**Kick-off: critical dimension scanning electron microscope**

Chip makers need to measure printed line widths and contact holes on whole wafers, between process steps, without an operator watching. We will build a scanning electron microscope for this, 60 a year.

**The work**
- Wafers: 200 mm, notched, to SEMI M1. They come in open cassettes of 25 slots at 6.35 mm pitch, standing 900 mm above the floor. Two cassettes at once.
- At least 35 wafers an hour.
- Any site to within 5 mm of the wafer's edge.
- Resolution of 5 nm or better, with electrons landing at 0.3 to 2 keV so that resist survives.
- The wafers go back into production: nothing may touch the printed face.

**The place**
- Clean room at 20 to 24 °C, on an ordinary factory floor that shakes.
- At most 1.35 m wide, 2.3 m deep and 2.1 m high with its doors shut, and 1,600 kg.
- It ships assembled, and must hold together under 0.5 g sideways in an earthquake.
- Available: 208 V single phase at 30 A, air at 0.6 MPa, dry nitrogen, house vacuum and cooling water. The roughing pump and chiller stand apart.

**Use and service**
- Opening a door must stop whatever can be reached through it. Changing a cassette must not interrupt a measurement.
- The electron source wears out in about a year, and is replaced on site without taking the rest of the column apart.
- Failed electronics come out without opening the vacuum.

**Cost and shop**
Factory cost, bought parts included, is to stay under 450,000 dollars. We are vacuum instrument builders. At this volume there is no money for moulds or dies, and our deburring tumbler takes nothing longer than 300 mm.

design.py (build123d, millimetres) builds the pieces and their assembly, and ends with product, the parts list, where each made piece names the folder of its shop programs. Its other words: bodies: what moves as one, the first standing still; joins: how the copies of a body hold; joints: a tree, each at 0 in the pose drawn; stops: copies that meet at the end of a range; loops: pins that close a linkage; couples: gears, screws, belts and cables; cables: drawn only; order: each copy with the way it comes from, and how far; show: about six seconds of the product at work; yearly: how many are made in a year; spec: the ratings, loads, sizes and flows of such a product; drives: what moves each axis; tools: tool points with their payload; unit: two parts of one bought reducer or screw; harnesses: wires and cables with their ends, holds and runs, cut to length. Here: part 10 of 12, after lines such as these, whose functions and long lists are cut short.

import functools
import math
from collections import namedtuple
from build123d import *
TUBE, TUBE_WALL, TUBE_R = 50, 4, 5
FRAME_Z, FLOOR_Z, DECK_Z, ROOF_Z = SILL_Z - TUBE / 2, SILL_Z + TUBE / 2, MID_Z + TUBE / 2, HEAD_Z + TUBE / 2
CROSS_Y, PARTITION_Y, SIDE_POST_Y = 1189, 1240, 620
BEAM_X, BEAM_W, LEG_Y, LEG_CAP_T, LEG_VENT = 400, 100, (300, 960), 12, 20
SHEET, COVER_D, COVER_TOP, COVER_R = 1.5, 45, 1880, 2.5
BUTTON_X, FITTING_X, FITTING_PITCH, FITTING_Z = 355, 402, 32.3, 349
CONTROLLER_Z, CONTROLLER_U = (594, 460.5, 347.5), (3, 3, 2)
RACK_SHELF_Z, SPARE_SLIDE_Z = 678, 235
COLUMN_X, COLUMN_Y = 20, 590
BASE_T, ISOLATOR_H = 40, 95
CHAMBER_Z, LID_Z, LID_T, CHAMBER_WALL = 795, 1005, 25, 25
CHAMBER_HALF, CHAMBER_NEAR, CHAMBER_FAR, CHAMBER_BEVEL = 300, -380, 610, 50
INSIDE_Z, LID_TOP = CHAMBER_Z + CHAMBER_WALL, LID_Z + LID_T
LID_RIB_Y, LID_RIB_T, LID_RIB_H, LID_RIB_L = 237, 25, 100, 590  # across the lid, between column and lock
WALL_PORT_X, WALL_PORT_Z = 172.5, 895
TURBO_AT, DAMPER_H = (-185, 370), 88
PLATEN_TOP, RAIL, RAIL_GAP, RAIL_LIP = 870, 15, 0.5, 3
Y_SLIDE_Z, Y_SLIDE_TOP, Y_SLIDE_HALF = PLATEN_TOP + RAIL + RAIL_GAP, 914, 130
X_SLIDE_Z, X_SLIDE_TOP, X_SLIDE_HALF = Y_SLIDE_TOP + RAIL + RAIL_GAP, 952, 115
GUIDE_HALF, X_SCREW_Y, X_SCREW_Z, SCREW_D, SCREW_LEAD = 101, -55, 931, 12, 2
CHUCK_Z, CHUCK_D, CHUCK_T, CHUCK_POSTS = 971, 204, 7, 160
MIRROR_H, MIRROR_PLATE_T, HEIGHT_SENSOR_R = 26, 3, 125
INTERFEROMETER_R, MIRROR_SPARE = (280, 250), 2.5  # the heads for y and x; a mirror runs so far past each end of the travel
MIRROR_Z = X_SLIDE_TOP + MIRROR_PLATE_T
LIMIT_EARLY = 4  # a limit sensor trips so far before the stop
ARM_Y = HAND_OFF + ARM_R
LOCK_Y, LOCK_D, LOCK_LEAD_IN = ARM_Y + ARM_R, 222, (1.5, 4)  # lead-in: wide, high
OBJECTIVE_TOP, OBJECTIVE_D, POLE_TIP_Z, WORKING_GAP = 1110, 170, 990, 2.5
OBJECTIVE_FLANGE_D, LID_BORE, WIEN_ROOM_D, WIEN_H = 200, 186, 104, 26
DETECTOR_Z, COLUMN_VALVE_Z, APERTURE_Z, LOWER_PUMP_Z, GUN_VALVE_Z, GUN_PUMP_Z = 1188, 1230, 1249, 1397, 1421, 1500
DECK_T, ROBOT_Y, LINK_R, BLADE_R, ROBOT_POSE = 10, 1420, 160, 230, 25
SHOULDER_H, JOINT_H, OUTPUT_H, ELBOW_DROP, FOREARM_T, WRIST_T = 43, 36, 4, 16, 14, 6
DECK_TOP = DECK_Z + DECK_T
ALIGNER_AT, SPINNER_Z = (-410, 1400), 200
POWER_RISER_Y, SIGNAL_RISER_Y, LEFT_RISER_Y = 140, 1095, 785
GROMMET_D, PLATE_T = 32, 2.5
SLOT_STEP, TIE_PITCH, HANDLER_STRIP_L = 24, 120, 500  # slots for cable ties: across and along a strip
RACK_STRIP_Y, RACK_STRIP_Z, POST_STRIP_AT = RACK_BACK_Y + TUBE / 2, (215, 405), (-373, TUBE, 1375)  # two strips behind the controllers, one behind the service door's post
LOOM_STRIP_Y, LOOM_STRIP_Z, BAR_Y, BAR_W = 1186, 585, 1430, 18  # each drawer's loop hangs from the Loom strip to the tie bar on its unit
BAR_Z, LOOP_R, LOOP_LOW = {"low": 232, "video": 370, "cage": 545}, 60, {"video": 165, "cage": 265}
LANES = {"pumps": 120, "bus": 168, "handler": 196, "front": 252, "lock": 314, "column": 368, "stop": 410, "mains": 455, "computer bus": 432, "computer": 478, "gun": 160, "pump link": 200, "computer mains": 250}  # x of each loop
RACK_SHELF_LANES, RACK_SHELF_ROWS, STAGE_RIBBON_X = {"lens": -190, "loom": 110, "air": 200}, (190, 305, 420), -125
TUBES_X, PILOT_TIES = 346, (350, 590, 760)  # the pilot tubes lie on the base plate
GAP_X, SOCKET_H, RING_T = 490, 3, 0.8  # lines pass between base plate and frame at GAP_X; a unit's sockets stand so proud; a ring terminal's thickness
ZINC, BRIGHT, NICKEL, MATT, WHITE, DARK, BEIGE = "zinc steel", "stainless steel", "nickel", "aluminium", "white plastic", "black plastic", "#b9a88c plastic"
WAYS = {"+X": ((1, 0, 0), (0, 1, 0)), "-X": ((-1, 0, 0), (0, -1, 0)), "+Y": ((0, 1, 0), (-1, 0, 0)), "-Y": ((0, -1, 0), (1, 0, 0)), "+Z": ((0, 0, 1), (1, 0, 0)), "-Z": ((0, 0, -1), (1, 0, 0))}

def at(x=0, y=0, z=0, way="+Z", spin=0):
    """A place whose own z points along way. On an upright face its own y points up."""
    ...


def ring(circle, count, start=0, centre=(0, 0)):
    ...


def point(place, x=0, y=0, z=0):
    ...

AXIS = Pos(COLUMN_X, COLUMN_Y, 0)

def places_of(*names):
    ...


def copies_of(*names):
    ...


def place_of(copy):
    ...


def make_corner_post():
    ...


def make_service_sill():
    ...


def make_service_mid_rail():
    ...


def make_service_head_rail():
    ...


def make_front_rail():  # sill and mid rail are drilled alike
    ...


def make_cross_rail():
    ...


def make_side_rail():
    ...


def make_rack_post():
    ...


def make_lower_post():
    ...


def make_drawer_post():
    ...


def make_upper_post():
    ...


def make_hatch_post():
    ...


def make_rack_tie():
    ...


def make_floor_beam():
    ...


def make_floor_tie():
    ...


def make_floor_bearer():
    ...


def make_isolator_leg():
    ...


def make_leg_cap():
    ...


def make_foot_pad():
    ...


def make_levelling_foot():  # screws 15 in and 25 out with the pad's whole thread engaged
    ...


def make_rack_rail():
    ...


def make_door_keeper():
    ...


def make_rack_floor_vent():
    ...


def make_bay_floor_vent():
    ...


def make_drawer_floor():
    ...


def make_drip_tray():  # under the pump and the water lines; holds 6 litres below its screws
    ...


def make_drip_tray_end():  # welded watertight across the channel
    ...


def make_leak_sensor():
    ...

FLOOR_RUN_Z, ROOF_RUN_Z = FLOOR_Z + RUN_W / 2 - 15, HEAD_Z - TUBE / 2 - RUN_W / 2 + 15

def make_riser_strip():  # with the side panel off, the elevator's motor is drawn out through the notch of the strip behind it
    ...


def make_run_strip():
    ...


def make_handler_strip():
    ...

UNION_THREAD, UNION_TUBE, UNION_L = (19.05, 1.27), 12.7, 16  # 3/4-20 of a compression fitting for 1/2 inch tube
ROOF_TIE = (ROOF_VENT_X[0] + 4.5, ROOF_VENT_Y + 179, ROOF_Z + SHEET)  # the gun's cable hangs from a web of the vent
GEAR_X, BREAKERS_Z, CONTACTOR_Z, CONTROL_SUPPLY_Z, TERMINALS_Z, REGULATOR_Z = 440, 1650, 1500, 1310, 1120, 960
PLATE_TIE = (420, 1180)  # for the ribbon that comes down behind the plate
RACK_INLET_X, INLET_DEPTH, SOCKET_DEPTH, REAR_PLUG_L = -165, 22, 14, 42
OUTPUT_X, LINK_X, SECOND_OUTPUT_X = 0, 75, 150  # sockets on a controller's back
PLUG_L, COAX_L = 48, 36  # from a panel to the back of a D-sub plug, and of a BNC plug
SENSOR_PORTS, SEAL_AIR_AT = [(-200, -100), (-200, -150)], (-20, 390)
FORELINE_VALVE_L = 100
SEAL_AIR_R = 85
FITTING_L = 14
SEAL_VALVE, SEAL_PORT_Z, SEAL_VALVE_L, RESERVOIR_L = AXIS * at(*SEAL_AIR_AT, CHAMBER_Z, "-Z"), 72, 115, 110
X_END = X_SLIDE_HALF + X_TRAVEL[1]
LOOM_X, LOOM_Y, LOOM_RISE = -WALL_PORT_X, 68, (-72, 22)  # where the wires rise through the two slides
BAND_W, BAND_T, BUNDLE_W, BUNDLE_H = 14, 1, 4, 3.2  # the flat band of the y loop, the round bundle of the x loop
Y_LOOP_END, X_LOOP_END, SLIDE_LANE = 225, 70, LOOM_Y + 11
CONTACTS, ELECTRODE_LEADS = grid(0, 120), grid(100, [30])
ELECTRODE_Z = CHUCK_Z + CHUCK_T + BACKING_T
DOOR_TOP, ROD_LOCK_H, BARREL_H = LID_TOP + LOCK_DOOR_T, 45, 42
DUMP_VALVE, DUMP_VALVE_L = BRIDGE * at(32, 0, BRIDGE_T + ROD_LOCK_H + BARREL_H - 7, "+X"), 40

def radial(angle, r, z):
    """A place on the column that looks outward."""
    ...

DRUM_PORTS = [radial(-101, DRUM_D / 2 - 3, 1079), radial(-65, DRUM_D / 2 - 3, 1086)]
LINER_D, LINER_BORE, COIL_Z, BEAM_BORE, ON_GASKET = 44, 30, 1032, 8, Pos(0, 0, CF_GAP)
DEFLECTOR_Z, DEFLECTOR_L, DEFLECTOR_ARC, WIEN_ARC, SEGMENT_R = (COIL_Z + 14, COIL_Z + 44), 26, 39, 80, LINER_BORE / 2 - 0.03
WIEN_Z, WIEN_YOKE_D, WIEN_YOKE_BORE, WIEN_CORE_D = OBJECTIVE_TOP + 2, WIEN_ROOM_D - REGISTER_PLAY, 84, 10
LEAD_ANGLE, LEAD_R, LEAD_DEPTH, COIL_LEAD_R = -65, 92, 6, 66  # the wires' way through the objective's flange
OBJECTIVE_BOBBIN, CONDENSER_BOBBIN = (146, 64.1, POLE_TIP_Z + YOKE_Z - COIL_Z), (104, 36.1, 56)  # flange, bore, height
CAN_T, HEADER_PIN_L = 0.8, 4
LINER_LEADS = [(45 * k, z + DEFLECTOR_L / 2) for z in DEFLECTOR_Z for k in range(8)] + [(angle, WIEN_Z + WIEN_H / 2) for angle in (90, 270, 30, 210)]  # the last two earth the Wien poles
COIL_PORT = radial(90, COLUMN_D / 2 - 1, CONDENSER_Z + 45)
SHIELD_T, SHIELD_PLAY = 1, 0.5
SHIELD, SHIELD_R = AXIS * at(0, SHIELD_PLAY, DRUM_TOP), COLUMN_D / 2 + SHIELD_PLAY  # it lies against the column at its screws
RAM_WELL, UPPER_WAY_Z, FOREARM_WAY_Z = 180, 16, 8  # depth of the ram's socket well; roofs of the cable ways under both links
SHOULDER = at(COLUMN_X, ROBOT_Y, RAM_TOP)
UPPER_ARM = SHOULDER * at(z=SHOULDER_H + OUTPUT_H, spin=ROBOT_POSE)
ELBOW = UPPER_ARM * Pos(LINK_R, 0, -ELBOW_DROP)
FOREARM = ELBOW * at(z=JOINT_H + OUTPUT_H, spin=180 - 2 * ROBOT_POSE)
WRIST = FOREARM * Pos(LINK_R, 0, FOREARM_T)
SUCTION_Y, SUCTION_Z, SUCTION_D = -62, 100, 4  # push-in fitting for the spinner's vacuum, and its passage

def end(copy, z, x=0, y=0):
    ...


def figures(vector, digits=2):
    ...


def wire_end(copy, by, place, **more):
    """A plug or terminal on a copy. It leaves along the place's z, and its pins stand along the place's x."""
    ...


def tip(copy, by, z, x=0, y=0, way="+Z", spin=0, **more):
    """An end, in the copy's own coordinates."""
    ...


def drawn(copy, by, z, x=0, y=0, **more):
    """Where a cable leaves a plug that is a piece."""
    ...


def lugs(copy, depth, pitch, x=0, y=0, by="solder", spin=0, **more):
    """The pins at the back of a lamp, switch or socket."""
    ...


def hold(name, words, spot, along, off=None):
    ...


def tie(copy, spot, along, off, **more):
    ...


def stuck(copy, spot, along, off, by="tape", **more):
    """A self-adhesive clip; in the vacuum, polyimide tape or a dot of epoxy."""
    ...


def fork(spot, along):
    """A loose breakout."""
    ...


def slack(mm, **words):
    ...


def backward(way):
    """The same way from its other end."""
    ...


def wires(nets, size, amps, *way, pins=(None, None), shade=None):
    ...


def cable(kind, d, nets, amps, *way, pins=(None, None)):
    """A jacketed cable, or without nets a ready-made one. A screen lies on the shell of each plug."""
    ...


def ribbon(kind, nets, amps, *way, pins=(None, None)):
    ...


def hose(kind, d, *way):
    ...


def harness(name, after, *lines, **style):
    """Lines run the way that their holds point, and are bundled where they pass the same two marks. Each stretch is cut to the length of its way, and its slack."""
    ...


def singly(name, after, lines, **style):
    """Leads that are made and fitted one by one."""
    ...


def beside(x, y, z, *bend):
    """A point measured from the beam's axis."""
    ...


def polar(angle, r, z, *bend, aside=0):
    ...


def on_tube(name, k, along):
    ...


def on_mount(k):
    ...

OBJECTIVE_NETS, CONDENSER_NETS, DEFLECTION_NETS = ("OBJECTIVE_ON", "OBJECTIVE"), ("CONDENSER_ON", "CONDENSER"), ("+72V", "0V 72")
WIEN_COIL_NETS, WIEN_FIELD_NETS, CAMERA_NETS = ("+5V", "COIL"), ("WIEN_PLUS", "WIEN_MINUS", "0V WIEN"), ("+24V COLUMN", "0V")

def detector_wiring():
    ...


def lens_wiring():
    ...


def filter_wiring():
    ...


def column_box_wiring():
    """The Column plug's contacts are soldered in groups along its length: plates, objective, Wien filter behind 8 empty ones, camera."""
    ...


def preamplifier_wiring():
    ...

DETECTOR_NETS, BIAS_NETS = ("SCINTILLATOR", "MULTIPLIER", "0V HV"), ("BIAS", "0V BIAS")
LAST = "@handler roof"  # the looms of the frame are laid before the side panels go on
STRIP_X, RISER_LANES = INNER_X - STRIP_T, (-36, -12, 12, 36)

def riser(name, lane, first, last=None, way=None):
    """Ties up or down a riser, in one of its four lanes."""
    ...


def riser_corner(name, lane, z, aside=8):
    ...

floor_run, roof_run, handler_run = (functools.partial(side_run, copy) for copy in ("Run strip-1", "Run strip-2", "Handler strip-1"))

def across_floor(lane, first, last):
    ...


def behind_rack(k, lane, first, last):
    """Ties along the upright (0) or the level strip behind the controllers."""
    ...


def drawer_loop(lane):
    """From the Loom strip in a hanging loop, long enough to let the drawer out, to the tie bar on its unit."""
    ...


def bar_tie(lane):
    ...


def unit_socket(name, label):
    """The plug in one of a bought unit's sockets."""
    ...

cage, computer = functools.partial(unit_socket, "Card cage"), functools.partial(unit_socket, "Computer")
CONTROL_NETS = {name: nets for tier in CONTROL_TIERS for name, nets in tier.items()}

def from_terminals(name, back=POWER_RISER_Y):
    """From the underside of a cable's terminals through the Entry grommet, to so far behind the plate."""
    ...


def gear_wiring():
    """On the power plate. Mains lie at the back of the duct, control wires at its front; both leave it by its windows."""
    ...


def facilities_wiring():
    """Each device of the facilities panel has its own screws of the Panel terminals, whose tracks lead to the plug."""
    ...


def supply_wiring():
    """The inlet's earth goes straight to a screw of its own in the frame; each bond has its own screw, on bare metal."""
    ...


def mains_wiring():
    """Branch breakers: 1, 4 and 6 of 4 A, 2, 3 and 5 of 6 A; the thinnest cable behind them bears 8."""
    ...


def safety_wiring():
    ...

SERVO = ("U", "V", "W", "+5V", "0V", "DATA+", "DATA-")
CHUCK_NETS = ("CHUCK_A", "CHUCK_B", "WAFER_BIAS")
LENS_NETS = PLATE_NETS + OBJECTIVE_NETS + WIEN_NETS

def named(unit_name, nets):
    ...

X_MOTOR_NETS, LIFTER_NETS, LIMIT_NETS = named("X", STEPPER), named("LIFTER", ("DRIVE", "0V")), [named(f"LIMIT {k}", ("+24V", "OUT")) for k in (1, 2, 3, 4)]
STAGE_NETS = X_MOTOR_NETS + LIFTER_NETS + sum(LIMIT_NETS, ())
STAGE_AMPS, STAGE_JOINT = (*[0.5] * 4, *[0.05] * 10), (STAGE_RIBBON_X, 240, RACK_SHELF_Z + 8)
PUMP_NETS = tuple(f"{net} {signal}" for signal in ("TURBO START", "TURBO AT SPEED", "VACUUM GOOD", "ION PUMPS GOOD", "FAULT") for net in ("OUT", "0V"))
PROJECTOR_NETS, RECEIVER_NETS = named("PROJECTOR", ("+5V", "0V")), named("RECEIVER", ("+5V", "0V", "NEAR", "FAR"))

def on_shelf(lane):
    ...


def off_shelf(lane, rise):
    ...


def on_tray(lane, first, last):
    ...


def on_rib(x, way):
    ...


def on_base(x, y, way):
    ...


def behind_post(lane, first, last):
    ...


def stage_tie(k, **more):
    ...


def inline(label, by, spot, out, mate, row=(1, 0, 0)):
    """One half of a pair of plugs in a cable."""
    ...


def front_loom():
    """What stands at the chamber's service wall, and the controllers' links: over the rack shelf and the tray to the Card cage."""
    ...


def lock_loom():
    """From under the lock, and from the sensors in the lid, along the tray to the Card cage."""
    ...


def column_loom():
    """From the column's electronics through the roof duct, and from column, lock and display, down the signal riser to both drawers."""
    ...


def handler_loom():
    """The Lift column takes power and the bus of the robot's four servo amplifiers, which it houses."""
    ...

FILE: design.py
def service_side_wiring():
    """The flat cables, coaxial cables and leads that hang in the service bay."""
    coax = lambda k: drawn(f"Coaxial plug-{k}", "BNC", COAX_L)
    post = lambda k: [*behind_post(0, 1555, 1675), (-373, 100, 1735 + 15 * k), (-250, 128, 1750 + 15 * k)]
    column = lambda x: drawn("Column plug-1", "D-sub 37", PLUG_L, x, spin=-90)
    x = from_terminals("column")[1][0]
    return [
        harness("Column flat cables", LAST,
                ribbon("ribbon 26-way black", LENS_NETS, (*[0.005] * 16, 0.7, 0.7, 0.15, 0.15, 0, 0, 0), column(0), slack(0, r=45), (94, 110, 1209), (67, 112, 1084), (72, 150, 1020), (98, 210, 1070), (125, 330, 1092),
                       drawn("Signal feedthrough-1", "push-pull 26", 20), pins=((*range(1, 21), 25, 27, 29), None)),
                ribbon("ribbon 6-way 2.54 pitch orange rainbow", CAMERA_NETS * 3, 0.05, column(0), slack(0, r=45), (102, 135, 1244), (98, 210, 1193), (98, 300, 1146), (100, 375, 1120), (120, 425, 1160), tip("Camera-1", "solder", 16, 0, -16.5, "-Y", pitch=2.54), pins=(range(32, 38), None))),
        *singly("Service side", LAST, {
            "microscope lamp": ribbon("ribbon 9-way 2.54 pitch black", ("+5V", "LAMP"), 0.2, drawn("Signal plug-6", "D-sub 9", PLUG_L), slack(0, r=60), (-40, 130, 1240), (48, 200, 1134), (103, 280, 1060), (135, 380, 1140),
                                      tip("Microscope-1", "D-sub 9", 34, 0, -22, "-Y")),
            "stage": ribbon("ribbon 24-way twisted pair orange rainbow", STAGE_NETS, STAGE_AMPS, drawn("Stage feedthrough-1", "D-sub 25", 22), slack(0, r=30), (-150, 150, 895), (-128, 90, 780), (STAGE_RIBBON_X, 90, RACK_SHELF_Z + 2),
                            stage_tie(0, row=[1, 0, 0]), inline("plug", "D-sub 25", STAGE_JOINT, "-Y", "Front loom.stage")),
            "bias": cable("2x0.25 red cable 600 V", 4, BIAS_NETS, 0.001, drawn("Signal plug-4", "D-sub 9", PLUG_L), slack(0, r=30), (-134, 146, 900), (-101, 160, 855), (-70, 172, 881), (-27, 185, 935), (34, 185, 965), (75, 165, 950), (55, 140, 936),
                          (5, 140, 940), (-31, 178, 969), (-25, 195, 1040), (-24, 300, 1075), drawn("Bias feedthrough-1", "push-pull 2", 40)),
            "detector signal": cable("coax 50 ohm black", 4, ("ANODE", "GND"), 0.001, coax(4), (-73, 135, 870), (-100, 170, 850), (-50, 192, 905), (-25, 195, 965), (-8, 200, 1045),
                                     stuck("Chamber lid-1", (-40, 330, LID_TOP), (-1, 1, 0), "+Z"), stuck("Chamber lid-1", (-165, 560, LID_TOP), "+Y", "+Z"), (-160, 720, 1060), (-110, 800, 1160), (-50, 885, DETECTOR_Z), (20, 885, DETECTOR_Z), tip("Detector-1", "BNC", 150)),
            "24 V": ribbon("ribbon 10-way twisted pair orange rainbow", CONTROL_NETS["column"], 0.25, tip("Terminal block-1", "ferrule", 30, 15, 22, "+Y", pitch=8.4), slack(0, r=30), (195, 150, 1705), (264, 150, 1700), (272, 70, 1594), (276, 80, 1400),
                           tie("Power plate-1", (PLATE_TIE[0], TUBE + PLATE_T, PLATE_TIE[1]), "-Z", "+Y", row=[1, 0, 0]), (x, 110, 1100), *from_terminals("column", 110)[::-1]),
            "lens": cable("4x0.75 black cable", 10, OBJECTIVE_NETS + DEFLECTION_NETS, (0.7, 0.7, 0.3, 0.3), drawn("Power plug-1", "M23 4", 46), (-335, 85, 1400), *behind_post(1, 1195, 1075), (-340, 70, 960), (-305, 90, 835), (-180, 90, 815),
                          (RACK_SHELF_LANES["lens"], 110, RACK_SHELF_Z + 6), *on_shelf("lens"), off_shelf("lens", 6), (OUTPUT_X, 490, 570), (OUTPUT_X, 490, CONTROLLER_Z[1]), drawn("Rear socket-4", "Mini-Fit 3x3", REAR_PLUG_L)),
            "spare output": cable("3x0.25 black cable 12 kV", 9, WIEN_FIELD_NETS, 0.001, drawn("Spare plug-1", "push-pull 3", 0, way="-Z"), (-5, 230, FLOOR_Z + 8), (120, 330, FLOOR_Z + 8), (190, 440, 200), (SECOND_OUTPUT_X + 15, 470, 290),
                                  (SECOND_OUTPUT_X, 470, CONTROLLER_Z[2]), drawn("Voltage socket-2", "push-pull 3", REAR_PLUG_L))}),
        harness("Video leads", LAST,
                cable("coax 75 ohm black", 4, ("VIDEO", "GND"), 0.03, coax(3), (-173, 145, 905), (-215, 135, 925), (-245, 110, 975), (-372, 90, 990), *behind_post(0, 1075, 1435), *post(0), (-160, 124, 1760), coax(5)),
                cable("coax 75 ohm grey", 4, ("LEVEL", "GND"), 0.03, coax(2), (-50, 140, 1272), (-186, 125, 1285), (-310, 140, 1290), (-350, 110, 1460), *post(1), (-135, 124, 1775), coax(6)))]


def bay_wiring():
    """High voltage, pumps and the computer's links. The cables in the aisle are left long, and lie on its floor."""
    shelf, floor = functools.partial(unit_socket, "Pump controller"), FLOOR_Z + SHEET
    coil = [(u, v, floor + 5 + 1.6 * k) for k, (u, v) in enumerate(ring(225, 6, 260, (-48, 1724))[::-1] * 3)]
    rack = [*riser("left", 1, 1150, 550), riser_corner("left", 1, RACK_STRIP_Z[1] + 12, 12), (-420, RACK_STRIP_Y + 79, RACK_STRIP_Z[1] + 12), *behind_rack(1, 1, -300, -60)]
    ion = lambda k, *spots: cable("coax 5 kV black", 6, named(f"ION {k}", ("HV", "0V")), 0.003, tip(f"Ion pump-{k}", "push-pull 2", 110, 0, 75, "+Y"), slack(20), *spots, riser_corner("far left", 1, 1500, 30),
                                  *riser("far left", 1, 1390, 670), riser_corner("far left", 1, 500, 20), (-482 + 24 * (k - 1), 1200, 450), unit_socket("Ion pump supply", f"pump {k}"))
    skew = lambda y, z: (-32 - (y - CROSS_Y) / 4, y, z)  # the plane in which the ribbon lies
    return [
        harness("Condenser and detector", LAST,
                cable("2x0.5 screened cable", 5.6, CONDENSER_NETS, 0.7, drawn("Coil socket-1", "M8 2", 26), slack(15), (COLUMN_X, 745, 1313), (-300, 765, 1270), riser_corner("left", 1, 1250, 20), *rack,
                      (SECOND_OUTPUT_X, RACK_STRIP_Y + 79, RACK_STRIP_Z[1] + 8), (SECOND_OUTPUT_X, RACK_STRIP_Y, CONTROLLER_Z[1]), drawn("Rear socket-5", "Mini-Fit 3x3", REAR_PLUG_L)),
                cable("3x0.25 black screened cable 12 kV", 6, DETECTOR_NETS, 0.001, tip("Detector-1", "push-pull 3", 125, 22, way="+X"), slack(15), (-300, 780, 1215), riser_corner("left", 1, 1240, 30), *rack,
                      (100, RACK_STRIP_Y + 79, RACK_STRIP_Z[1] + 8), (115, RACK_STRIP_Y + 10, 450), (115, RACK_STRIP_Y + 10, 560), (140, 480, CONTROLLER_Z[0]), drawn("Voltage socket-1", "push-pull 3", REAR_PLUG_L))),
        harness("Ion pumps", LAST, ion(1, (-157, 600, 1570), (-400, 950, 1540)), ion(2, (20, 775, 1670), (-350, 1000, 1600))),
        *singly("Bay", LAST, {
            "gun": cable("4x0.5 black screened cable 15 kV", 9, ("HEATER_A", "HEATER_B", "SUPPRESSOR", "EXTRACTOR"), (2.4, 2.4, 0.001, 0.001), drawn("Supply plug-1", "push-pull 4", 50), slack(0, r=80), (-25, 1430, 311), (-35, 1470, 220), (-105, 1520, floor + 8), (-138, 1620, floor + 5),
                         *coil, (-110, 1540, floor + 30), (-30, 1330, floor + 12), (-100, 1140, 260), riser_corner("far left", 3, 270, 20), *riser("far left", 3, 430, 790), *riser("far left", 3, 1030, 1630), riser_corner("far left", 3, ROOF_Z - 40, 20), (ROOF_TIE[0], 850, ROOF_Z - 25),
                         tie("Roof vent-1", ROOF_TIE, "-Y", "-Z"), slack(15), (ROOF_TIE[0], COLUMN_Y, ROOF_Z - 30), (COLUMN_X, COLUMN_Y, ROOF_Z - 60), drawn("Gun plug-1", "push-pull 4", 100)),
            "gun link": cable("3x0.14 red cable flex", 4, named("GUN", ("LINK_A", "LINK_B", "0V")), 0.05, drawn("Signal plug-7", "D-sub 9", PLUG_L), (-65, 1420, 262), (-69, 1470, 237), (-93, 1439, 175), (-20, 1280, floor + 3), (LANES["gun"], 1250, floor + 3), (LANES["gun"], 1350, BAR_Z["low"] + 3),
                              bar_tie("gun"), computer("gun")),
            "pump link": cable("4x0.25 grey cable flex", 7, named("PUMPS", ("TX", "RX", "0V", "READY")), 0.05, shelf("link"), slack(0, r=50), (-290, 1500, 400), (-228, 1540, 365), (-148, 1530, 339), (-109, 1560, 298), (-86, 1620, 225), (-65, 1680, floor + 20),
                               (0, 1740, floor + 20), (-15, 1830, floor + 20), (-135, 1815, floor + 20), (-125, 1700, floor + 20), (-37, 1665, floor + 28), (15, 1620, floor + 12), tie("Bay floor vent-2", (15, 1565, floor), "-Y", "+Z"),
                               slack(0, r=70), (15, 1235, floor + 14), (LANES["pump link"], 1235, BAR_Z["low"]), bar_tie("pump link"), computer("pumps")),
            "turbo pump": cable("12x0.5 black screened cable", 8.5, named("TURBO", ("U", "V", "W", "PE", *(f"BEARING_{k}" for k in range(1, 9)))), (*[3.5] * 3, 0, *[0.5] * 8), shelf("turbo"), slack(0, r=60), (-230, 1500, 420), (-195, 1600, 300), (-150, 1630, 190),
                                (18, 1608, 185), (55, 1488, 178), (20, 1331, 175), (-30, 1310, 296), (-70, 1200, 364), (-80, 1080, 360), (COLUMN_X + TURBO_AT[0], COLUMN_Y + TURBO_AT[1], 370), tip("Turbo pump-1", "M23 12", DAMPER_H + 205)),
            "vacuum gauge": cable("4x0.14 screened cable", 4.6, named("GAUGE", ("+24V", "0V", "OUT", "IDENT")), 0.1, tip("Vacuum gauge-1", "M12 4", 150), (216, 650, 1275), (120, 827, 1260), (20, 827, 1140), on_rib(-80, "-X"), on_rib(-240, "-X"), slack(15),
                                  (-420, 900, 1150), riser_corner("far left", 0, 1130, 20), *riser("far left", 0, 1030, 550), riser_corner("far left", 0, 460, 20), (-324, 1130, 460), shelf("gauge")),
            "ion pump currents": cable("4x0.14 grey cable", 4, named("ION", ("CURRENT_1", "CURRENT_2", "0V", "GOOD")), 0.01, unit_socket("Ion pump supply", "link"), (-410, 1480, 450), shelf("ion link")),
            "pump ribbon": ribbon("ribbon 34-way twisted pair orange rainbow", PUMP_NETS, 0.02, shelf("status"), slack(0, r=50), (-112, 1346, 420), (-118, 1520, 385), skew(1640, 250), skew(1600, floor + 30), skew(1470, floor + 3),
                                  stuck("Bay floor vent-1", skew(1300, floor), (1, -4, 0), "+Z", row=[4, 1, 0]), slack(0, r=60), skew(CROSS_Y, floor + 4), inline("plug", "D-sub 37", skew(CROSS_Y, 440), "-Z", "Bay, pump status.plug", (4, 1, 0))),
            "pump status": cable("10x0.14 twisted pair cable flex", 6, PUMP_NETS, 0.02, inline("plug", "D-sub 37", skew(CROSS_Y, 440), "+Z", "Bay, pump ribbon.plug", (4, 1, 0)), slack(8), on_tube("Drawer post", 0, "+Z"),
                                 (0, CROSS_Y - 10, 650), (5, 1120, 640), (LANES["pumps"], 1100, LOOM_STRIP_Z + 6), *drawer_loop("pumps"), cage("pumps")),
            "bus": cable("Cat6 screened cable flex", 6, None, 0.1, cage("bus"), *backward(drawer_loop("bus")), *((LANES[lane], 1050, LOOM_STRIP_Z + 30) for lane in ("bus", "computer bus")), *drawer_loop("computer bus"), computer("bus"))})]


# ---------------------------------------------------------------- wiring in the vacuum and in the robot
# In the vacuum: silver-plated copper in PTFE, soldered or spot welded, and held by PEEK clamps and polyimide tape


def stage_wiring():
    """A flat band rolls under the Y slide; what goes on to the X slide rolls as a round bundle between the slides."""
    pins = tip("Stage feedthrough-1", "solder", -8, way="-Z", pitch=1.4)
    floor, top, under = INSIDE_Z + BAND_T / 2, Y_SLIDE_TOP, X_SLIDE_Z - RAIL_LIP
    clamp = lambda copy, high, along, **more: hold("clamp", {"by": copy, "after": copy, **more}, end(copy, high / 2), along)
    on_floor = lambda x, y, way: stuck("Chamber-1", beside(x, y, INSIDE_Z), way, "+Z")
    flat = functools.partial(slack, cover="bonded")
    start = [pins, beside(LOOM_X, -325, WALL_PORT_Z), fork(beside(LOOM_X, -325, INSIDE_Z + 35), "-Z")]
    y_loop = [*start, beside(LOOM_X, -325, INSIDE_Z + 2), *(on_floor(LOOM_X, y, "+Y") for y in (-260, -160, -60)),
              clamp("Loom clamp-1", BAND_T, "+Y", row=[1, 0, 0]), flat(0, r=(Y_SLIDE_Z - INSIDE_Z) / 2 - 1), beside(LOOM_X, Y_LOOP_END, floor), beside(LOOM_X, Y_LOOP_END, Y_SLIDE_Z - BAND_T / 2),
              clamp("Loom clamp-2", BAND_T, "-Y", row=[1, 0, 0]), beside(LOOM_X, LOOM_Y, Y_SLIDE_Z - 1), fork(beside(LOOM_X, LOOM_Y, top - 12), "+Z")]
    x_loop = [*y_loop, beside(LOOM_X, LOOM_Y, top + 3), clamp("Loom clamp-3", BUNDLE_H, "+X"), slack(0, r=(LOOM_Y - LOOM_RISE[1]) / 2, cover="braid"), beside(X_LOOP_END, LOOM_Y, top + 3), beside(X_LOOP_END, LOOM_RISE[1], under - 3),
              clamp("Loom clamp-4", BUNDLE_H, "-X")]
    chuck = [*x_loop, beside(*LOOM_RISE, under - 2), fork(beside(*LOOM_RISE, X_SLIDE_TOP), "+Z")]
    on_slide = lambda x: stuck("Y slide-1", beside(x, SLIDE_LANE, top), "+X", "+Z", "glue", after="Loom clamp-3")
    along = [*x_loop[:len(y_loop) + 2], on_slide(-80), on_slide(50), on_slide(170)]
    sensor = lambda k, way: tip(f"Limit sensor-{k}", "lead", 6, *(5 * v for v in WAYS[way][0][:2]), way, pitch=1)
    first = lambda nets: range(STAGE_NETS.index(nets[0]) + 1, len(STAGE_NETS) + 1)
    to = lambda nets, amps, *way: wires(nets, "AWG26 PTFE flex", amps, *way, pins=(first(nets), None))
    high = lambda k, *way: wires(CHUCK_NETS[k:k + 1], "AWG24 PTFE flex 5 kV", 0.001, *chuck, *way, pins=([len(STAGE_NETS) + k + 1], None))
    gap, on_plate_at = MIRROR_Z + 5, lambda x: stuck("Mirror plate-1", beside(x, 56, MIRROR_Z), "+X", "+Z", after="Mirror plate-1")
    electrode = lambda k: [beside(*ELECTRODE_LEADS[k], gap), wire_end(f"Chuck electrode-{2 - k}", "weld", AXIS * at(*ELECTRODE_LEADS[k], ELECTRODE_Z, "-Z"), after="Chuck plate-1")]
    return harness(
        "Stage", "Stage feedthrough-1",
        to(X_MOTOR_NETS, 0.5, *along, beside(248, SLIDE_LANE, top + 3), beside(248, 10, X_SCREW_Z), wire_end("X motor-1", "lead", AXIS * at(248, X_SCREW_Y + 21, X_SCREW_Z, "+Y"), pitch=1)),
        to(LIFTER_NETS, 0.1, *x_loop, beside(-58, LOOM_RISE[1], under - 3), beside(-58, 0, under - 4), tip("Pin lifter-1", "lead", -24.5, -12.4, way="-X", pitch=1)),
        to(LIMIT_NETS[0], 0.01, *start, beside(LOOM_X + 20, -325, INSIDE_Z + 2), on_floor(-100, -310, "+X"), beside(-60, -300, INSIDE_Z + 2), beside(-60, -275, PLATEN_TOP + 6), sensor(1, "-Y")),
        to(LIMIT_NETS[1], 0.01, *start, beside(-152, -320, INSIDE_Z + 2), *(on_floor(-152, y, "+Y") for y in range(-250, 300, 130)), beside(-152, ARM_Y + 10, INSIDE_Z + 2), beside(-90, ARM_Y + 10, INSIDE_Z + 10),
           beside(-60, ARM_Y + 10, PLATEN_TOP + 6), sensor(2, "+Y")),
        to(LIMIT_NETS[2], 0.01, *y_loop, beside(LOOM_X - 6, LOOM_Y - 8, top + 2), beside(-185, 25, top + 2), beside(-185, 10, top + 4), sensor(3, "+X")),
        to(LIMIT_NETS[3], 0.01, *along, beside(X_END - LIMIT_EARLY, SLIDE_LANE, top + 3), sensor(4, "+Y")),
        high(0, beside(*LOOM_RISE, gap), *electrode(0)), high(1, beside(*LOOM_RISE, gap), beside(-60, 56, MIRROR_Z + 1), on_plate_at(-30), on_plate_at(30), beside(50, 52, MIRROR_Z + 2), *electrode(1)),
        high(2, wire_end("Chuck frame-1", "weld", AXIS * at(*LOOM_RISE, CHUCK_Z, "-Z"), after="Chuck plate-1")))


def lid_wiring():
    under = lambda x, y, way: stuck("Chamber lid-1", beside(x, y, LID_Z), way, "-Z")
    (x, y), low = SENSOR_PORTS[0], LID_Z - 8
    pins, head = tip("Signal feedthrough-2", "lead", -10, way="-Z", pitch=1.4), lambda name: tip(name + "-1", "solder", 6, 20, way="+X", pitch=2, fitted_in_place=True)
    fibre = lambda k, *way: harness(f"Interferometer {k}", "Interferometer-1", cable("vacuum fibre", 0.9, None, 0, tip("Fibre feedthrough-1", "lead", -10, 4 * k - 6, way="-Z"), *way,
                                                                                   tip(f"Interferometer-{k}", "LC", MIRROR_H / 2, 20 * (2 * k - 3), way=("-X", "+X")[k - 1])))
    beam_z = X_SLIDE_TOP + MIRROR_H / 2
    return [harness("Height sensor", "Interferometer-1",
                    wires(PROJECTOR_NETS, "AWG28 PTFE", 0.05, pins, beside(x, y, low), *(under(u, -115, "+X") for u in (-140, 0, 130)), beside(175, -115, LID_Z - 2), under(175, -50, "+Y"), beside(175, 0, LID_Z - 4), head("Height projector")),
                    wires(RECEIVER_NETS, "AWG28 PTFE", 0.02, pins, beside(x, y, low), under(x, -45, "+Y"), beside(x, 0, LID_Z - 4), head("Height receiver"), pins=(range(3, 7), None)), dressed=True),
            fibre(1, slack(0, r=36), beside(-202, -150, beam_z - 8), beside(-202, -230, beam_z - 8), under(-195, -290, (1, -1, 0)), slack(0, r=36), beside(-170, -315, LID_Z - 3), under(-140, -305, (3, 1, 0))), fibre(2, beside(-198, -150, beam_z), beside(-INTERFEROMETER_R[1], -100, beam_z))]

def lens_wiring_inside():
    """From the first Signal feedthrough through the objective's flange, round the liner in its groove, and down beside it to each plate."""
    slot_z, groove_r, gap_r, after = OBJECTIVE_TOP - LEAD_DEPTH / 2 + 0.5, 26.5, LINER_D / 2 + 1, "@deflectors"
    tangent = lambda angle, s: (-s * math.sin(math.radians(angle)), s * math.cos(math.radians(angle)), 0)
    inward = figures(Vector(*polar(LEAD_ANGLE, 0, 0)) - Vector(*polar(LEAD_ANGLE, 1, 0)), 4)
    loop = lambda angle, z, s: [polar(angle, 98, z), polar(angle, 94, z, aside=22 * s), polar(angle, 91, z - 28, aside=22 * s)]  # lets a feedthrough be drawn out to solder it
    flange = [tip("Signal feedthrough-1", "solder", -10, way="-Z", pitch=0.5, fitted_in_place=True), slack(0, r=6), *loop(LEAD_ANGLE, DRUM_PORTS[1].position.Z, -1), polar(LEAD_ANGLE, LEAD_R, 1058), polar(LEAD_ANGLE, LEAD_R, slot_z + 0.4, 4), fork(polar(LEAD_ANGLE, COIL_LEAD_R + 8, slot_z), inward)]
    centre = [*flange, fork(polar(LEAD_ANGLE, 36, slot_z), inward)]

    def round_to(angle):
        """Along the groove by the shorter way, with a breakout 8 degrees before each pair of plates."""
        s = 1 if (angle - LEAD_ANGLE) % 360 < 180 else -1
        first = -45 if s > 0 else -90
        stops = [first + s * 45 * k - s * 8 for k in range(int((s * (angle - first)) % 360 // 45) + 1)]
        return s, [*centre, *(mark for stop in stops for mark in (*([slack(0, r=4), polar(LEAD_ANGLE, groove_r, slot_z)] if stop == stops[0] else [slack(0, r=groove_r)]), fork(polar(stop, groove_r, slot_z), tangent(stop, s))))]

    def to_liner(net, copy, angle, z):
        s, way = round_to(angle)
        aside = s * (1.6 if z < DEFLECTOR_Z[1] else 0)
        rise = [polar(angle, gap_r, slot_z, aside=aside), *([polar(angle, gap_r, z + 10, aside=aside)] if aside else []), polar(angle, gap_r, z)]
        return wires([net], "AWG32 PTFE", 0.005, *way, slack(0, r=2), *rise, wire_end(copy, "weld", radial(angle, SEGMENT_R, z), after=copy), pins=([LENS_NETS.index(net) + 1], None))

    coil = lambda k, aside: wire_end(f"Wien coil-{k}", "lead", AXIS * Rot(0, 0, 180 * (k - 1)) * at(31, aside, WIEN_Z + WIEN_H / 2 - 10.6, "-Z"))
    plates = [to_liner(f"{('LOWER', 'UPPER')[k // 8]}_{k % 8 + 1}_PLATE", f"Deflector plate-{k + 1}", *LINER_LEADS[k]) for k in range(16)]
    wien = [to_liner(net, copy, *spot) for net, copy, spot in zip(WIEN_FIELD_NETS + WIEN_FIELD_NETS[2:], copies_of("Wien electrode", "Wien pole"), LINER_LEADS[16:])]
    coils = [wires([net], "AWG32 PTFE", 0.15, *round_to(180 * k)[1], coil(k + 1, 0), pins=([LENS_NETS.index(net) + 1], None)) for k, net in enumerate(WIEN_COIL_NETS)]
    objective = wires(OBJECTIVE_NETS, "AWG28 PTFE", 0.7, *flange, slack(0, r=3), polar(LEAD_ANGLE, COIL_LEAD_R, slot_z), tip("Coil header-1", "weld", HEADER_PIN_L, pitch=2, after="Coil header-1"), pins=((17, 18), None))
    on_pole = stuck("Outer pole-1", polar(-101, OBJECTIVE_D / 2, 1040), "-Z", figures(Vector(*polar(-101, 1, 0)) - Vector(*polar(0, 0, 0)), 4))
    bias_z, coil_r, port_z = POLE_TIP_Z - 2.5, CONDENSER_BOBBIN[0] / 2 - 2, COIL_PORT.position.Z
    return [harness("Lens", after, *plates, *wien, *coils, objective, dressed=True),
            harness("Control electrode", "@control electrode", wires(BIAS_NETS[:1], "AWG26 PTFE 600 V", 0.001, tip("Bias feedthrough-1", "solder", -10, way="-Z", fitted_in_place=True), *loop(-101, DRUM_PORTS[0].position.Z, -1),
                                                                     polar(-101, 86, 1051), on_pole, polar(-101, 86.5, 1019), polar(-101, 30, bias_z + 0.5), wire_end("Control electrode-1", "weld", radial(-101, 22, bias_z))), dressed=True),
            harness("Condenser coil", "@condenser", wires(CONDENSER_NETS, "AWG26 PTFE", 0.7, wire_end("Condenser coil-1", "lead", radial(90, coil_r, port_z - 14), pitch=1), slack(0, r=2.5),
                                                          *(polar(angle, coil_r + 2.4, z, 2.5 if angle == 90 else 7) for angles, z in ((range(90, 131, 10), port_z - 14), (range(130, 89, -10), port_z)) for angle in angles), lugs("Coil socket-1", 8, 2, fitted_in_place=True)), dressed=True)]


def robot_wiring():
    """Loose fine wires twist along the axes of shoulder and elbow, and are tied on both sides of each."""
    well = lambda x, by: wire_end("Lift ram-1", by, SHOULDER * at(x, 0, -RAM_WELL), keyed="number of poles")
    axis = lambda name: named(name, SERVO)
    amps, low = (*[0.6] * 3, *[0.1] * 4), -ELBOW_DROP - 7
    upper = [well(0, "JST PHD 2x7"), point(UPPER_ARM, z=UPPER_WAY_Z - 5), on_mount(1), point(UPPER_ARM, 88, 0, UPPER_WAY_Z - 9), point(UPPER_ARM, 98, 0, low - 2), on_mount(2)]
    return [harness("Robot, shoulder", "Shoulder drive-1", wires(axis("SHOULDER"), "AWG24", (*[1.7] * 3, *[0.1] * 4), well(12, "JST PH 7")._replace(name="Lift ram shoulder"), wire_end("Shoulder drive-1", "lead", SHOULDER * at(12, way="-Z"), pitch=1))),
            harness("Robot, arm", "Joint drive-2",
                    wires(axis("ELBOW"), "AWG28 PTFE flex", amps, *upper, point(ELBOW, -6, 0, -8), wire_end("Joint drive-1", "JST GH 7", ELBOW * at(-6, way="-Z", spin=90))),
                    wires(axis("WRIST"), "AWG28 PTFE flex", amps, *upper, point(ELBOW, z=-8), point(FOREARM, z=FOREARM_WAY_Z - 3), on_mount(3), point(FOREARM, LINK_R - 6, 0, 4), wire_end("Joint drive-2", "JST GH 7", WRIST * at(-6, way="-Z", spin=90), fitted_in_place=True),
                          pins=(range(8, 15), None)))]


# ---------------------------------------------------------------- air, gas and water


def air_wiring():
    tube = lambda shade, *way: hose(f"PU hose 4x2.5 {shade}", 4, *way)
    port = lambda copy, *spot, **more: tip(copy, "fitting", *spot, **more)
    outlet = lambda k, side: [port(f"Pilot valve-{k}", 8, 5 * side, -32, "-Y"), end(f"Pilot valve-{k}", 8, 5 * side, -56 - 2 * side - 3 * (5 - k))]
    wrapped = slack(0, cover="white spiral")
    wing = [fork((290, 108, CHAMBER_Z + 14), "+X"), wrapped, (TUBES_X, 108, CHAMBER_Z + 14), on_mount(4)]
    rib = [wrapped, on_mount(5), wrapped, on_mount(6), wrapped, (TUBES_X, COLUMN_Y + LID_RIB_Y, CHAMBER_Z + 12), (TUBES_X, COLUMN_Y + LID_RIB_Y, LID_TOP + LID_RIB_H + 8), on_rib(240, "-X"), on_rib(160, "-X")]
    vent_x, vent_y, _ = end("Vent valve-1", 0)
    pilots = harness(
        "Pilot air", LAST,
        tube("white", *outlet(1, 1), *wing, (TUBES_X, vent_y, CHAMBER_Z + 25), (TUBES_X, vent_y, LID_TOP + 27), port("Vent valve-1", 27, 9, way="+X")),
        tube("white", *outlet(2, -1), *wing, *rib, (130, 840, 1145), (130, 1050, 1152), port("Lock cylinder-1", ROD_LOCK_H + 12, 32, way="+X")),
        tube("white", *outlet(2, 1), *wing, *rib, (145, 835, 1150), (145, 1050, 1175), port("Dump valve-1", DUMP_VALVE_L)),
        *(tube("white", *outlet(4, s), *wing, *rib, slack(6), (COLUMN_X + 6 * s, 835, 1150), (COLUMN_X + 6 * s, 900, 1185), (COLUMN_X + 6 * s, 947, 1170), port("Lock valve-1", 60, 6 * s)) for s in (-1, 1)),
        tube("blue", *outlet(5, 1), *wing[:1], (325, 200, 830), (325, 285, 1045), *(stuck("Chamber lid-1", (x, 300, LID_TOP), "-X", "+Z") for x in (230, 80, -70)), slack(0, r=50), (-160, 310, 1040), (-160, 310, 1280), (-193, 330, 1350),
             (-160, 420, 1340), (-113, 470, COLUMN_VALVE_Z), port("Valve actuator-1", 60, 20, way="+X")),
        hose("PU hose 6x4 white", 6, port("Vent valve-1", 57, 0, 7, "+Y"), (vent_x, 470, 1087), (TUBES_X, 480, 1087), (TUBES_X, 500, CHAMBER_Z + 25), *rib, slack(6), (-70, 850, 1150), (-70, 947, 1110), (-50, 947, 1071),
             port("Lock valve-1", 15, -28, way="-X")))
    gas = lambda k: port(f"Gas bulkhead-{k}", -18, way="-Z")
    *rising, top = riser("power", 1, 430, 790)
    inlet = lambda k: [slack(4), (end(f"Gas bulkhead-{k}", 0)[0], 70, FITTING_Z), (STRIP_X - 16, POWER_RISER_Y + RISER_LANES[1], FITTING_Z), *rising]
    tray = [*on_shelf("air"), off_shelf("air", 6), *on_tray(1, 712, 832)]
    x, y, z = end("Grommet-1", 0)
    supplies = harness(
        "Gas supplies", LAST,
        hose("PU hose 6.35x4.3 white", 6.35, gas(1), *inlet(1), top, (STRIP_X - 12, 120, z), (x, 110, z), (x, 20, z), (x - 18, 23, REGULATOR_Z), port("Regulator-1", 27, -21, way="-X")),
        hose("PU hose 6.35x4.3 white", 6.35, gas(2), *inlet(2), top, (GEAR_X + 40, 125, REGULATOR_Z), port("Nitrogen regulator-1", 0, 7, way="-Z")),
        hose("PU hose 6.35x4.3 blue", 6.35, gas(4), *inlet(4), (STRIP_X - 10, 128, 715), (RACK_SHELF_LANES["air"], 128, 715), *tray, (204, 900, 580), (110, 980, 700), port("Seal valve-1", SEAL_PORT_Z, 28, way="+X")),
        *(tube("white", *outlet(3, s), (*outlet(3, s)[1][:2], RACK_SHELF_Z + 8), *tray, (190, 930, 570), (0, 980 + 6 * s, 600), port("Seal valve-1", SEAL_VALVE_L, 0, -6 * s)) for s in (-1, 1)))
    valve = lambda k, z, way: port(f"Levelling valve-{k}", z, *((17 if z > 52 else 12) * v for v in WAYS[way][0][:2]), way)
    isolator = lambda k, way: port(f"Air isolator-{k}", 40, *(65 * v for v in WAYS[way][0][:2]), way)
    water = lambda k: hose("PU hose 8x5.5 blue", 8, port(f"Water bulkhead-{k}", -16, way="-Z"), (end(f"Water bulkhead-{k}", 0)[0], 45, 289), (322, 150 + 20 * k, 289), (322, 400, 300),
                           on_tube("Lower post", 0, "+Y"), (290, 640, 300), (20, 975 - 10 * k, 440), (0, 1005 - 30 * k, 553), port("Turbo pump-1", DAMPER_H + 150, 62, 30 * k - 45, "+X"))
    y_floor = SIGNAL_RISER_Y - 20 + SLOT_STEP
    return [pilots, supplies, harness("Cooling water", LAST, water(1), water(2)), *singly("Air", LAST, {
        "manifold": tube("white", port("Regulator-1", 0, way="-Z"), (408, 85, REGULATOR_Z), (300, 80, 830), (255, 80, 810), (230, 85, 745), (0, 110, 745), (0, 176, 770), (0, 176, 813), port("Tube fitting-1", FITTING_L)),
        "levelling": tube("black", port("Tube fitting-2", FITTING_L), (10, 176, 788), (-20, 205, 775), (-170, 215, 775), (-195, 190, 850), (-255, 195, 850), valve(1, 55, "+Y")),
        "left valves": tube("blue", valve(1, 70, "-X"), (-330, 150, 865), (-340, 230, CHAMBER_Z + 3), *(on_base(-340, y, "+Y") for y in range(330, 800, 145)), (-365, 830, 865), valve(3, 70, "-Y")),
        "front valves": tube("black", valve(1, 80, "+Y"), (-255, 202, 875), (-225, 180, 875), (-185, 175, 820), (-180, 230, 762), *(stuck("Base plate-1", (x, COLUMN_Y + CHAMBER_NEAR + 35, 762), "+X", "-Y") for x in (-100, 40, 180)),
                             (240, 240, 745), stuck("Base plate-1", (330, 218, CHAMBER_Z - BASE_T), "+X", "-Z"), (GAP_X, 218, 750), (GAP_X + 4, 232, 865), valve(2, 70, "+X")),
        "isolator 1": tube("blue", valve(1, 45, "-Y"), (-250, 115, 835), (-212, 115, 812), (-176, 112, 780), (-170, 140, 720), (-290, 200, 712), (-290, 300, 700), isolator(1, "+X")),
        "isolator 2": tube("blue", valve(2, 40, "+Y"), (435, 300, 835), (GAP_X + 6, 300, 835), (GAP_X + 6, 300, 700), isolator(2, "+X")),
        "isolator 3": tube("blue", valve(3, 40, "-X"), (-GAP_X - 2, 892, 835), (-GAP_X - 2, 892, 700), (-GAP_X - 4, 960, 700), isolator(3, "-X")),
        "isolator 4": tube("blue", isolator(3, "+X"), (-290, 960, 700), (-280, 1150, 735), *(on_tube("Cross rail", k, "+X") for k in range(1, 5)), (280, 1150, 735), (290, 960, 700), isolator(4, "-X")),
        "rod lock": tube("white", port("Dump valve-1", 28, 10, way="+X"), end("Dump valve-1", 28, 36), (95, 1086, 1130), (95, 1050, 1117.5), port("Lock cylinder-1", ROD_LOCK_H / 2, 42, way="+X")),
        "beam valves": tube("blue", port("Valve actuator-1", 60, -20, way="-X"), (-113, 670, COLUMN_VALVE_Z), (-70, 675, 1276), stuck("Gun shield-1", beside(0, SHIELD_R + SHIELD_T, 1276), "+X", "+Y"), (153, 680, 1276), (153, 680, GUN_VALVE_Z), port("Valve actuator-2", 60, 20, way="+X")),
        "nitrogen": hose("PFA hose 6x4 white", 6, port("Nitrogen regulator-1", 0, -7, way="-Z"), slack(10), (GEAR_X + 25, 90, REGULATOR_Z), (370, 170, 1000), (340, 330, 1135), (vent_x, vent_y, 1150), port("Vent valve-1", 66)),
        "suction": hose("PU hose 6.35x4.3 white", 6.35, gas(3), (end("Gas bulkhead-3", 0)[0], 60, FITTING_Z), (470, 200, 240), *floor_run(-1, 318, 918), (STRIP_X - 6, y_floor, FLOOR_RUN_Z - SLOT_STEP), (BEAM_X, y_floor, FLOOR_Z + 6), *across_floor(1, 300, -300),
                        riser_corner("far left", 2, FLOOR_Z + 12), *riser("far left", 2, 310, 790), riser_corner("far left", 2, DECK_TOP + SUCTION_Z), (ALIGNER_AT[0], 1220, DECK_TOP + SUCTION_Z), port("Prealigner-1", SUCTION_Z, 0, SUCTION_Y, "-Y"))}),
        harness("Rim seal air", "@elevator", hose("PFA hose 4x2.5 white", 4, port("Tube fitting-3", FITTING_L), slack(0, r=35), beside(*SEAL_AIR_AT, 885), beside(-190, 370, 885), beside(-190, LOCK_Y, 905), beside(-SEAL_AIR_R, LOCK_Y, 925), port("Tube fitting-4", FITTING_L)))]


def pipe(d, *marks):
    """A stainless vacuum line. It runs straight to and from each bend (x, y, z, radius). A body's name puts the points after it on that body."""
    body, spots, through = "frame", [], []
    for mark in marks:
        if isinstance(mark, str):
            body = mark
        else:
            spots.append((body, Vector(*mark[:3]), *mark[3:]))
    for (_, before, *_), (body, here, *bend), (_, after, *_) in zip(spots[:1] + spots, spots, spots[1:] + spots[-1:]):
        ways = [(way, s * bend[0]) for way, s in (((here - before).normalized(), -1), ((after - here).normalized(), 1))] if bend else [((after - before).normalized(), 0)]
        through += [[body, figures(here + way * far, 1), figures(way, 3)] for way, far in ways]
    return {"d": d, "finish": BRIGHT, "through": through}


PIPES = [  # the two fore vacuum lines
    pipe(25, end("Foreline valve-1", FORELINE_VALVE_L), (*end("Foreline valve-1", FORELINE_VALVE_L + 50), 40), (-165, 560, 500, 80), (480, 560, 500, 90), (480, 210, 500, 40), (386, 150, 600, 40), (386, 60, 600)),
    pipe(12.7, (386, 60, 600), (386, -9, 600, 38), (386, -9, 753, 15), end("Foreline bulkhead-1", -UNION_L)),  # welded to the hose's reducer, with an elbow at the bulkhead
    pipe(12.7, "lock door", end("Lock valve-1", 15, 28), end("Lock valve-1", 15, 80), "frame", (*end("Lock valve-1", 15, 380), 100), (400, 720, 1071, 100), (GAP_X, 720, 830, 50), (GAP_X, 720, 540, 50), (GAP_X, 180, 540, 45), (455, 180, 690, 45),
         (455, -9, 690, 25), (477, -9, 753, 15), end("Foreline bulkhead-2", -UNION_L)),
    pipe(6, end("Seal valve-1", SEAL_PORT_Z, -28), (*end("Seal valve-1", SEAL_PORT_Z, -60), 25), (-60, 720, 695, 60), (GAP_X, 720, 695)),  # joins the lock's roughing line at a welded tee
]

# Supplies
#   208 V AC, 15 A: Mains inlet, Main breaker, Power terminals, in 6 mm2. Branch breaker 1 feeds the Control supply (1.3 A) and the Ion pump supply (0.3 A).
#     The Contactor feeds the other five, by their comb busbar; each unit has its own terminal and cable in the Mains loom:
#     2 Computer (2 A), 3 Card cage (3 A), 4 Pump controller (1.5 A), 5 Gun supply (1 A) and the three controllers (0.5 A each, a fuse in each inlet), 6 Fan filter unit (0.6 A).
#   Earth: Mains inlet to its screw in the frame, and in each mains cable. Bonds to the Power plate, Hatch, Service door, Bay door, Facilities panel, Chamber and each controller's case.
#     Fixed covers are earthed by their screws, whose seats are left bare.
#   24 V DC: the Control supply's four outputs, each limited to 2.5 A, go to the Power terminals. One feeds the Safety relay and its sensors (1 A), one the Display (1.5 A),
#     one Scan board and Camera by the Terminal block (0.45 A), and one by the "panel" cable the Panel terminals (0.2 A):
#     Power lamp, Ready lamp (by the Contactor's auxiliary contact), both buttons, the Panel switches (start of roughing pump and chiller, by the Pump socket) and the Test sockets.
#   Stop circuit: the On button sets the Safety relay, which holds the Contactor. Off button, Emergency stop, Interlock plug and Hatch sensor drop it, and with it all drives and high voltage
#     but the ion pumps', which is limited to 3 mA and shut in screened cables; its plugs switch it off before they part, and its key switch locks the battery out.
#   Door circuit, two channels, watched by the Safety relay: both Door sensors. By the "stop" cable it takes the enable from all the Card cage's drives, and by its links from each high-voltage module;
#     by the "interlock" cable it opens the wired interlock input of the Gun supply (12 kV).
#   Port circuit, two channels, watched likewise: both Port switches. It takes the enable from the robot's four drives and from Pilot valve 2, and by the "dump" cable the current from the Dump valve,
#     whose spool it reads back: the Lock door stays where it is, on its rod lock. Measuring goes on while a cassette is changed.
#   Detector controller: Rack supply 24 V, Detector board, Detector supply, Voltage socket, Detector (10 kV and 1.2 kV).
#   Lens supply: Lens power unit 24 V, Lens board, Rack fan; Condenser coil (0.7 A) by the Coil socket; Objective coil (0.7 A) and 72 V for the Deflection board by the Power plug.
#   Filter controller: Coil supply 24 V, Filter board, Filter supply; Wien coils (0.15 A) and electrodes (250 V) by the "wien" cable to the Lower box.
#   High voltage: Gun supply to Gun plug and its four Gun pins (12 kV; heater 2.4 A, suppressor, extractor); Ion pump supply to both Ion pumps (5 kV), and their currents by its link to the Pump controller.
#   Air 0.6 MPa: Gas bulkhead, Regulator, Air manifold with its Pressure switch, gallery of the Valve shelf; from there the Levelling valves and Air isolators, and the Pilot valves:
#     1 Vent valve, 2 Lock cylinder (lifting side; closing side and rod lock by the Dump valve), 3 Seal valve (fill and dump seats), 4 Lock valve (roughing and purge seats), 5 both beam valves.
#   Seal air 0.5 MPa: fourth Gas bulkhead, check valve and fill seat of the Seal valve, Seal reservoir with the second Pressure switch, Rim seal. The dump seat empties them into the roughing line, to under 0.1 kPa.
#     The lock is vented only while that switch and the crank's upper Home sensor are made; the arm turns only on its lower one.
#     The dump seat's pilot is wired through the Lock gauge's vacuum relay, and the door lifts only on its atmosphere relay.
#   Nitrogen 10 kPa: Gas bulkhead, Nitrogen regulator, Vent valve and Lock valve. The Relief valve keeps the chamber under 3 kPa.
#   Water 1 l/min: Water bulkheads, Turbo pump; the Leak sensor stops the chiller by the Pump socket. Fore vacuum: first Foreline bulkhead, Foreline valve, Turbo pump; second, Lock valve and Seal valve.
#   House vacuum -70 kPa: third Gas bulkhead, Prealigner, Spinner (25 N on the wafer).
#   Every push-pull plug on a cable of 600 V or more is a high-voltage type, rated as the cable is.
# Loads
#   Card cage, 24 V, each by a cable of its own: Y motor (2 A) and encoder, both Gear motors (1.3 A), Home sensors, Pilot valves, Pressure switches, Prealigner (1 A), Preamplifier board (0.2 A),
#     Foreline valve (0.25 A), Lock gauge, Leak sensor, the four plates of the Beam steerer (100 V), both motors of the Aperture drive (0.1 A),
#     the links of all boards, and the Lift column with the robot's amplifiers (6.2 A); from its ram the Shoulder drive (1.7 A), and through the hollow shafts both Joint drives (0.6 A).
#     By the "stage" cable and the ribbon of 12 twisted pairs to the Stage feedthrough: both phases of the X motor (0.5 A, switched off at rest), Pin lifter, Limit sensors.
#     By the "chuck" cable to its 5 kV pins: both Chuck electrodes (500 V) and the bias of Chuck frame and Wafer contacts (to -3.8 kV against a cathode at -4 kV).
#     By the second Signal feedthrough: Height projector and receiver. By the Fibre feedthrough: both Interferometers.
#   Scan board: ramps, shift and stigmator to the Deflection board; the Microscope's lamp (0.2 A) by one flat cable of the Lower box. Terminal block: the Camera (0.15 A) by the coloured ribbon.
#   Lower box, by the Column plug and the other flat cable to the first Signal feedthrough: 16 Deflector plates (64 V), Wien electrodes and coils, the earth of both Wien poles, Objective coil by the Coil header.
#   Preamplifier board: Detector signal in; video and level to the Scan board, image to the Computer; Bias module to the Control electrode (300 V) by the Bias feedthrough.
#   Computer: Camera, Display, and the links of Card cage, Gun supply and Pump controller. Pump controller: Turbo pump (3.5 A), Vacuum gauge, and its status to the Card cage.
HARNESSES = [
    *detector_wiring(), *lens_wiring(), *filter_wiring(), *column_box_wiring(), *preamplifier_wiring(),
    *gear_wiring(), *facilities_wiring(), *supply_wiring(), *mains_wiring(), *safety_wiring(),
    *front_loom(), lock_loom(), column_loom(), handler_loom(), *service_side_wiring(), *bay_wiring(),
    stage_wiring(), *lid_wiring(), *lens_wiring_inside(), *robot_wiring(), *air_wiring(),
]

if __name__ == "__main__":
    assembly = Compound(children=[
        *[place * make_corner_post() for place in places_of("Corner post")],  # Corner post
        place_of("Service sill-1") * make_service_sill(),  # Service sill-1
        place_of("Service mid rail-1") * make_service_mid_rail(),  # Service mid rail-1
        place_of("Service head rail-1") * make_service_head_rail(),  # Service head rail-1
        *[place * make_front_rail() for place in places_of("Front rail")],  # Front rail
        *[place * make_cross_rail() for place in places_of("Cross rail")],  # Cross rail
        *[place * make_side_rail() for place in places_of("Side rail")],  # Side rail
        *[place * make_rack_post() for place in places_of("Rack post")],  # Rack post
        *[place * make_lower_post() for place in places_of("Lower post")],  # Lower post
        *[place * make_drawer_post() for place in places_of("Drawer post")],  # Drawer post
        *[place * make_upper_post() for place in places_of("Upper post")],  # Upper post
        place_of("Hatch post-1") * make_hatch_post(),  # Hatch post-1
        *[place * make_rack_tie() for place in places_of("Rack tie")],  # Rack tie
        *[place * make_floor_beam() for place in places_of("Floor beam")],  # Floor beam
        place_of("Floor tie-1") * make_floor_tie(),  # Floor tie-1
        *[place * make_floor_bearer() for place in places_of("Floor bearer")],  # Floor bearer
        *[place * make_isolator_leg() for place in places_of("Isolator leg")],  # Isolator leg
        *[place * make_leg_cap() for place in places_of("Leg cap")],  # Leg cap
        *[place * make_foot_pad() for place in places_of("Foot pad")],  # Foot pad
        *[place * make_levelling_foot() for place in places_of("Levelling foot")],  # Levelling foot
        *[place * make_rack_rail() for place in places_of("Rack rail")],  # Rack rail
        place_of("Door keeper-1") * make_door_keeper(),  # Door keeper-1
        place_of("Rack floor vent-1") * make_rack_floor_vent(),  # Rack floor vent-1
        *[place * make_bay_floor_vent() for place in places_of("Bay floor vent")],  # Bay floor vent
        place_of("Drawer floor-1") * make_drawer_floor(),  # Drawer floor-1
        place_of("Drip tray-1") * make_drip_tray(),  # Drip tray-1
        *[place * make_drip_tray_end() for place in places_of("Drip tray end")],  # Drip tray end
        place_of("Leak sensor-1") * make_leak_sensor(),  # Leak sensor-1
        *[place * make_riser_strip() for place in places_of("Riser strip")],  # Riser strip
        *[place * make_run_strip() for place in places_of("Run strip")],  # Run strip
        place_of("Handler strip-1") * make_handler_strip(),  # Handler strip-1
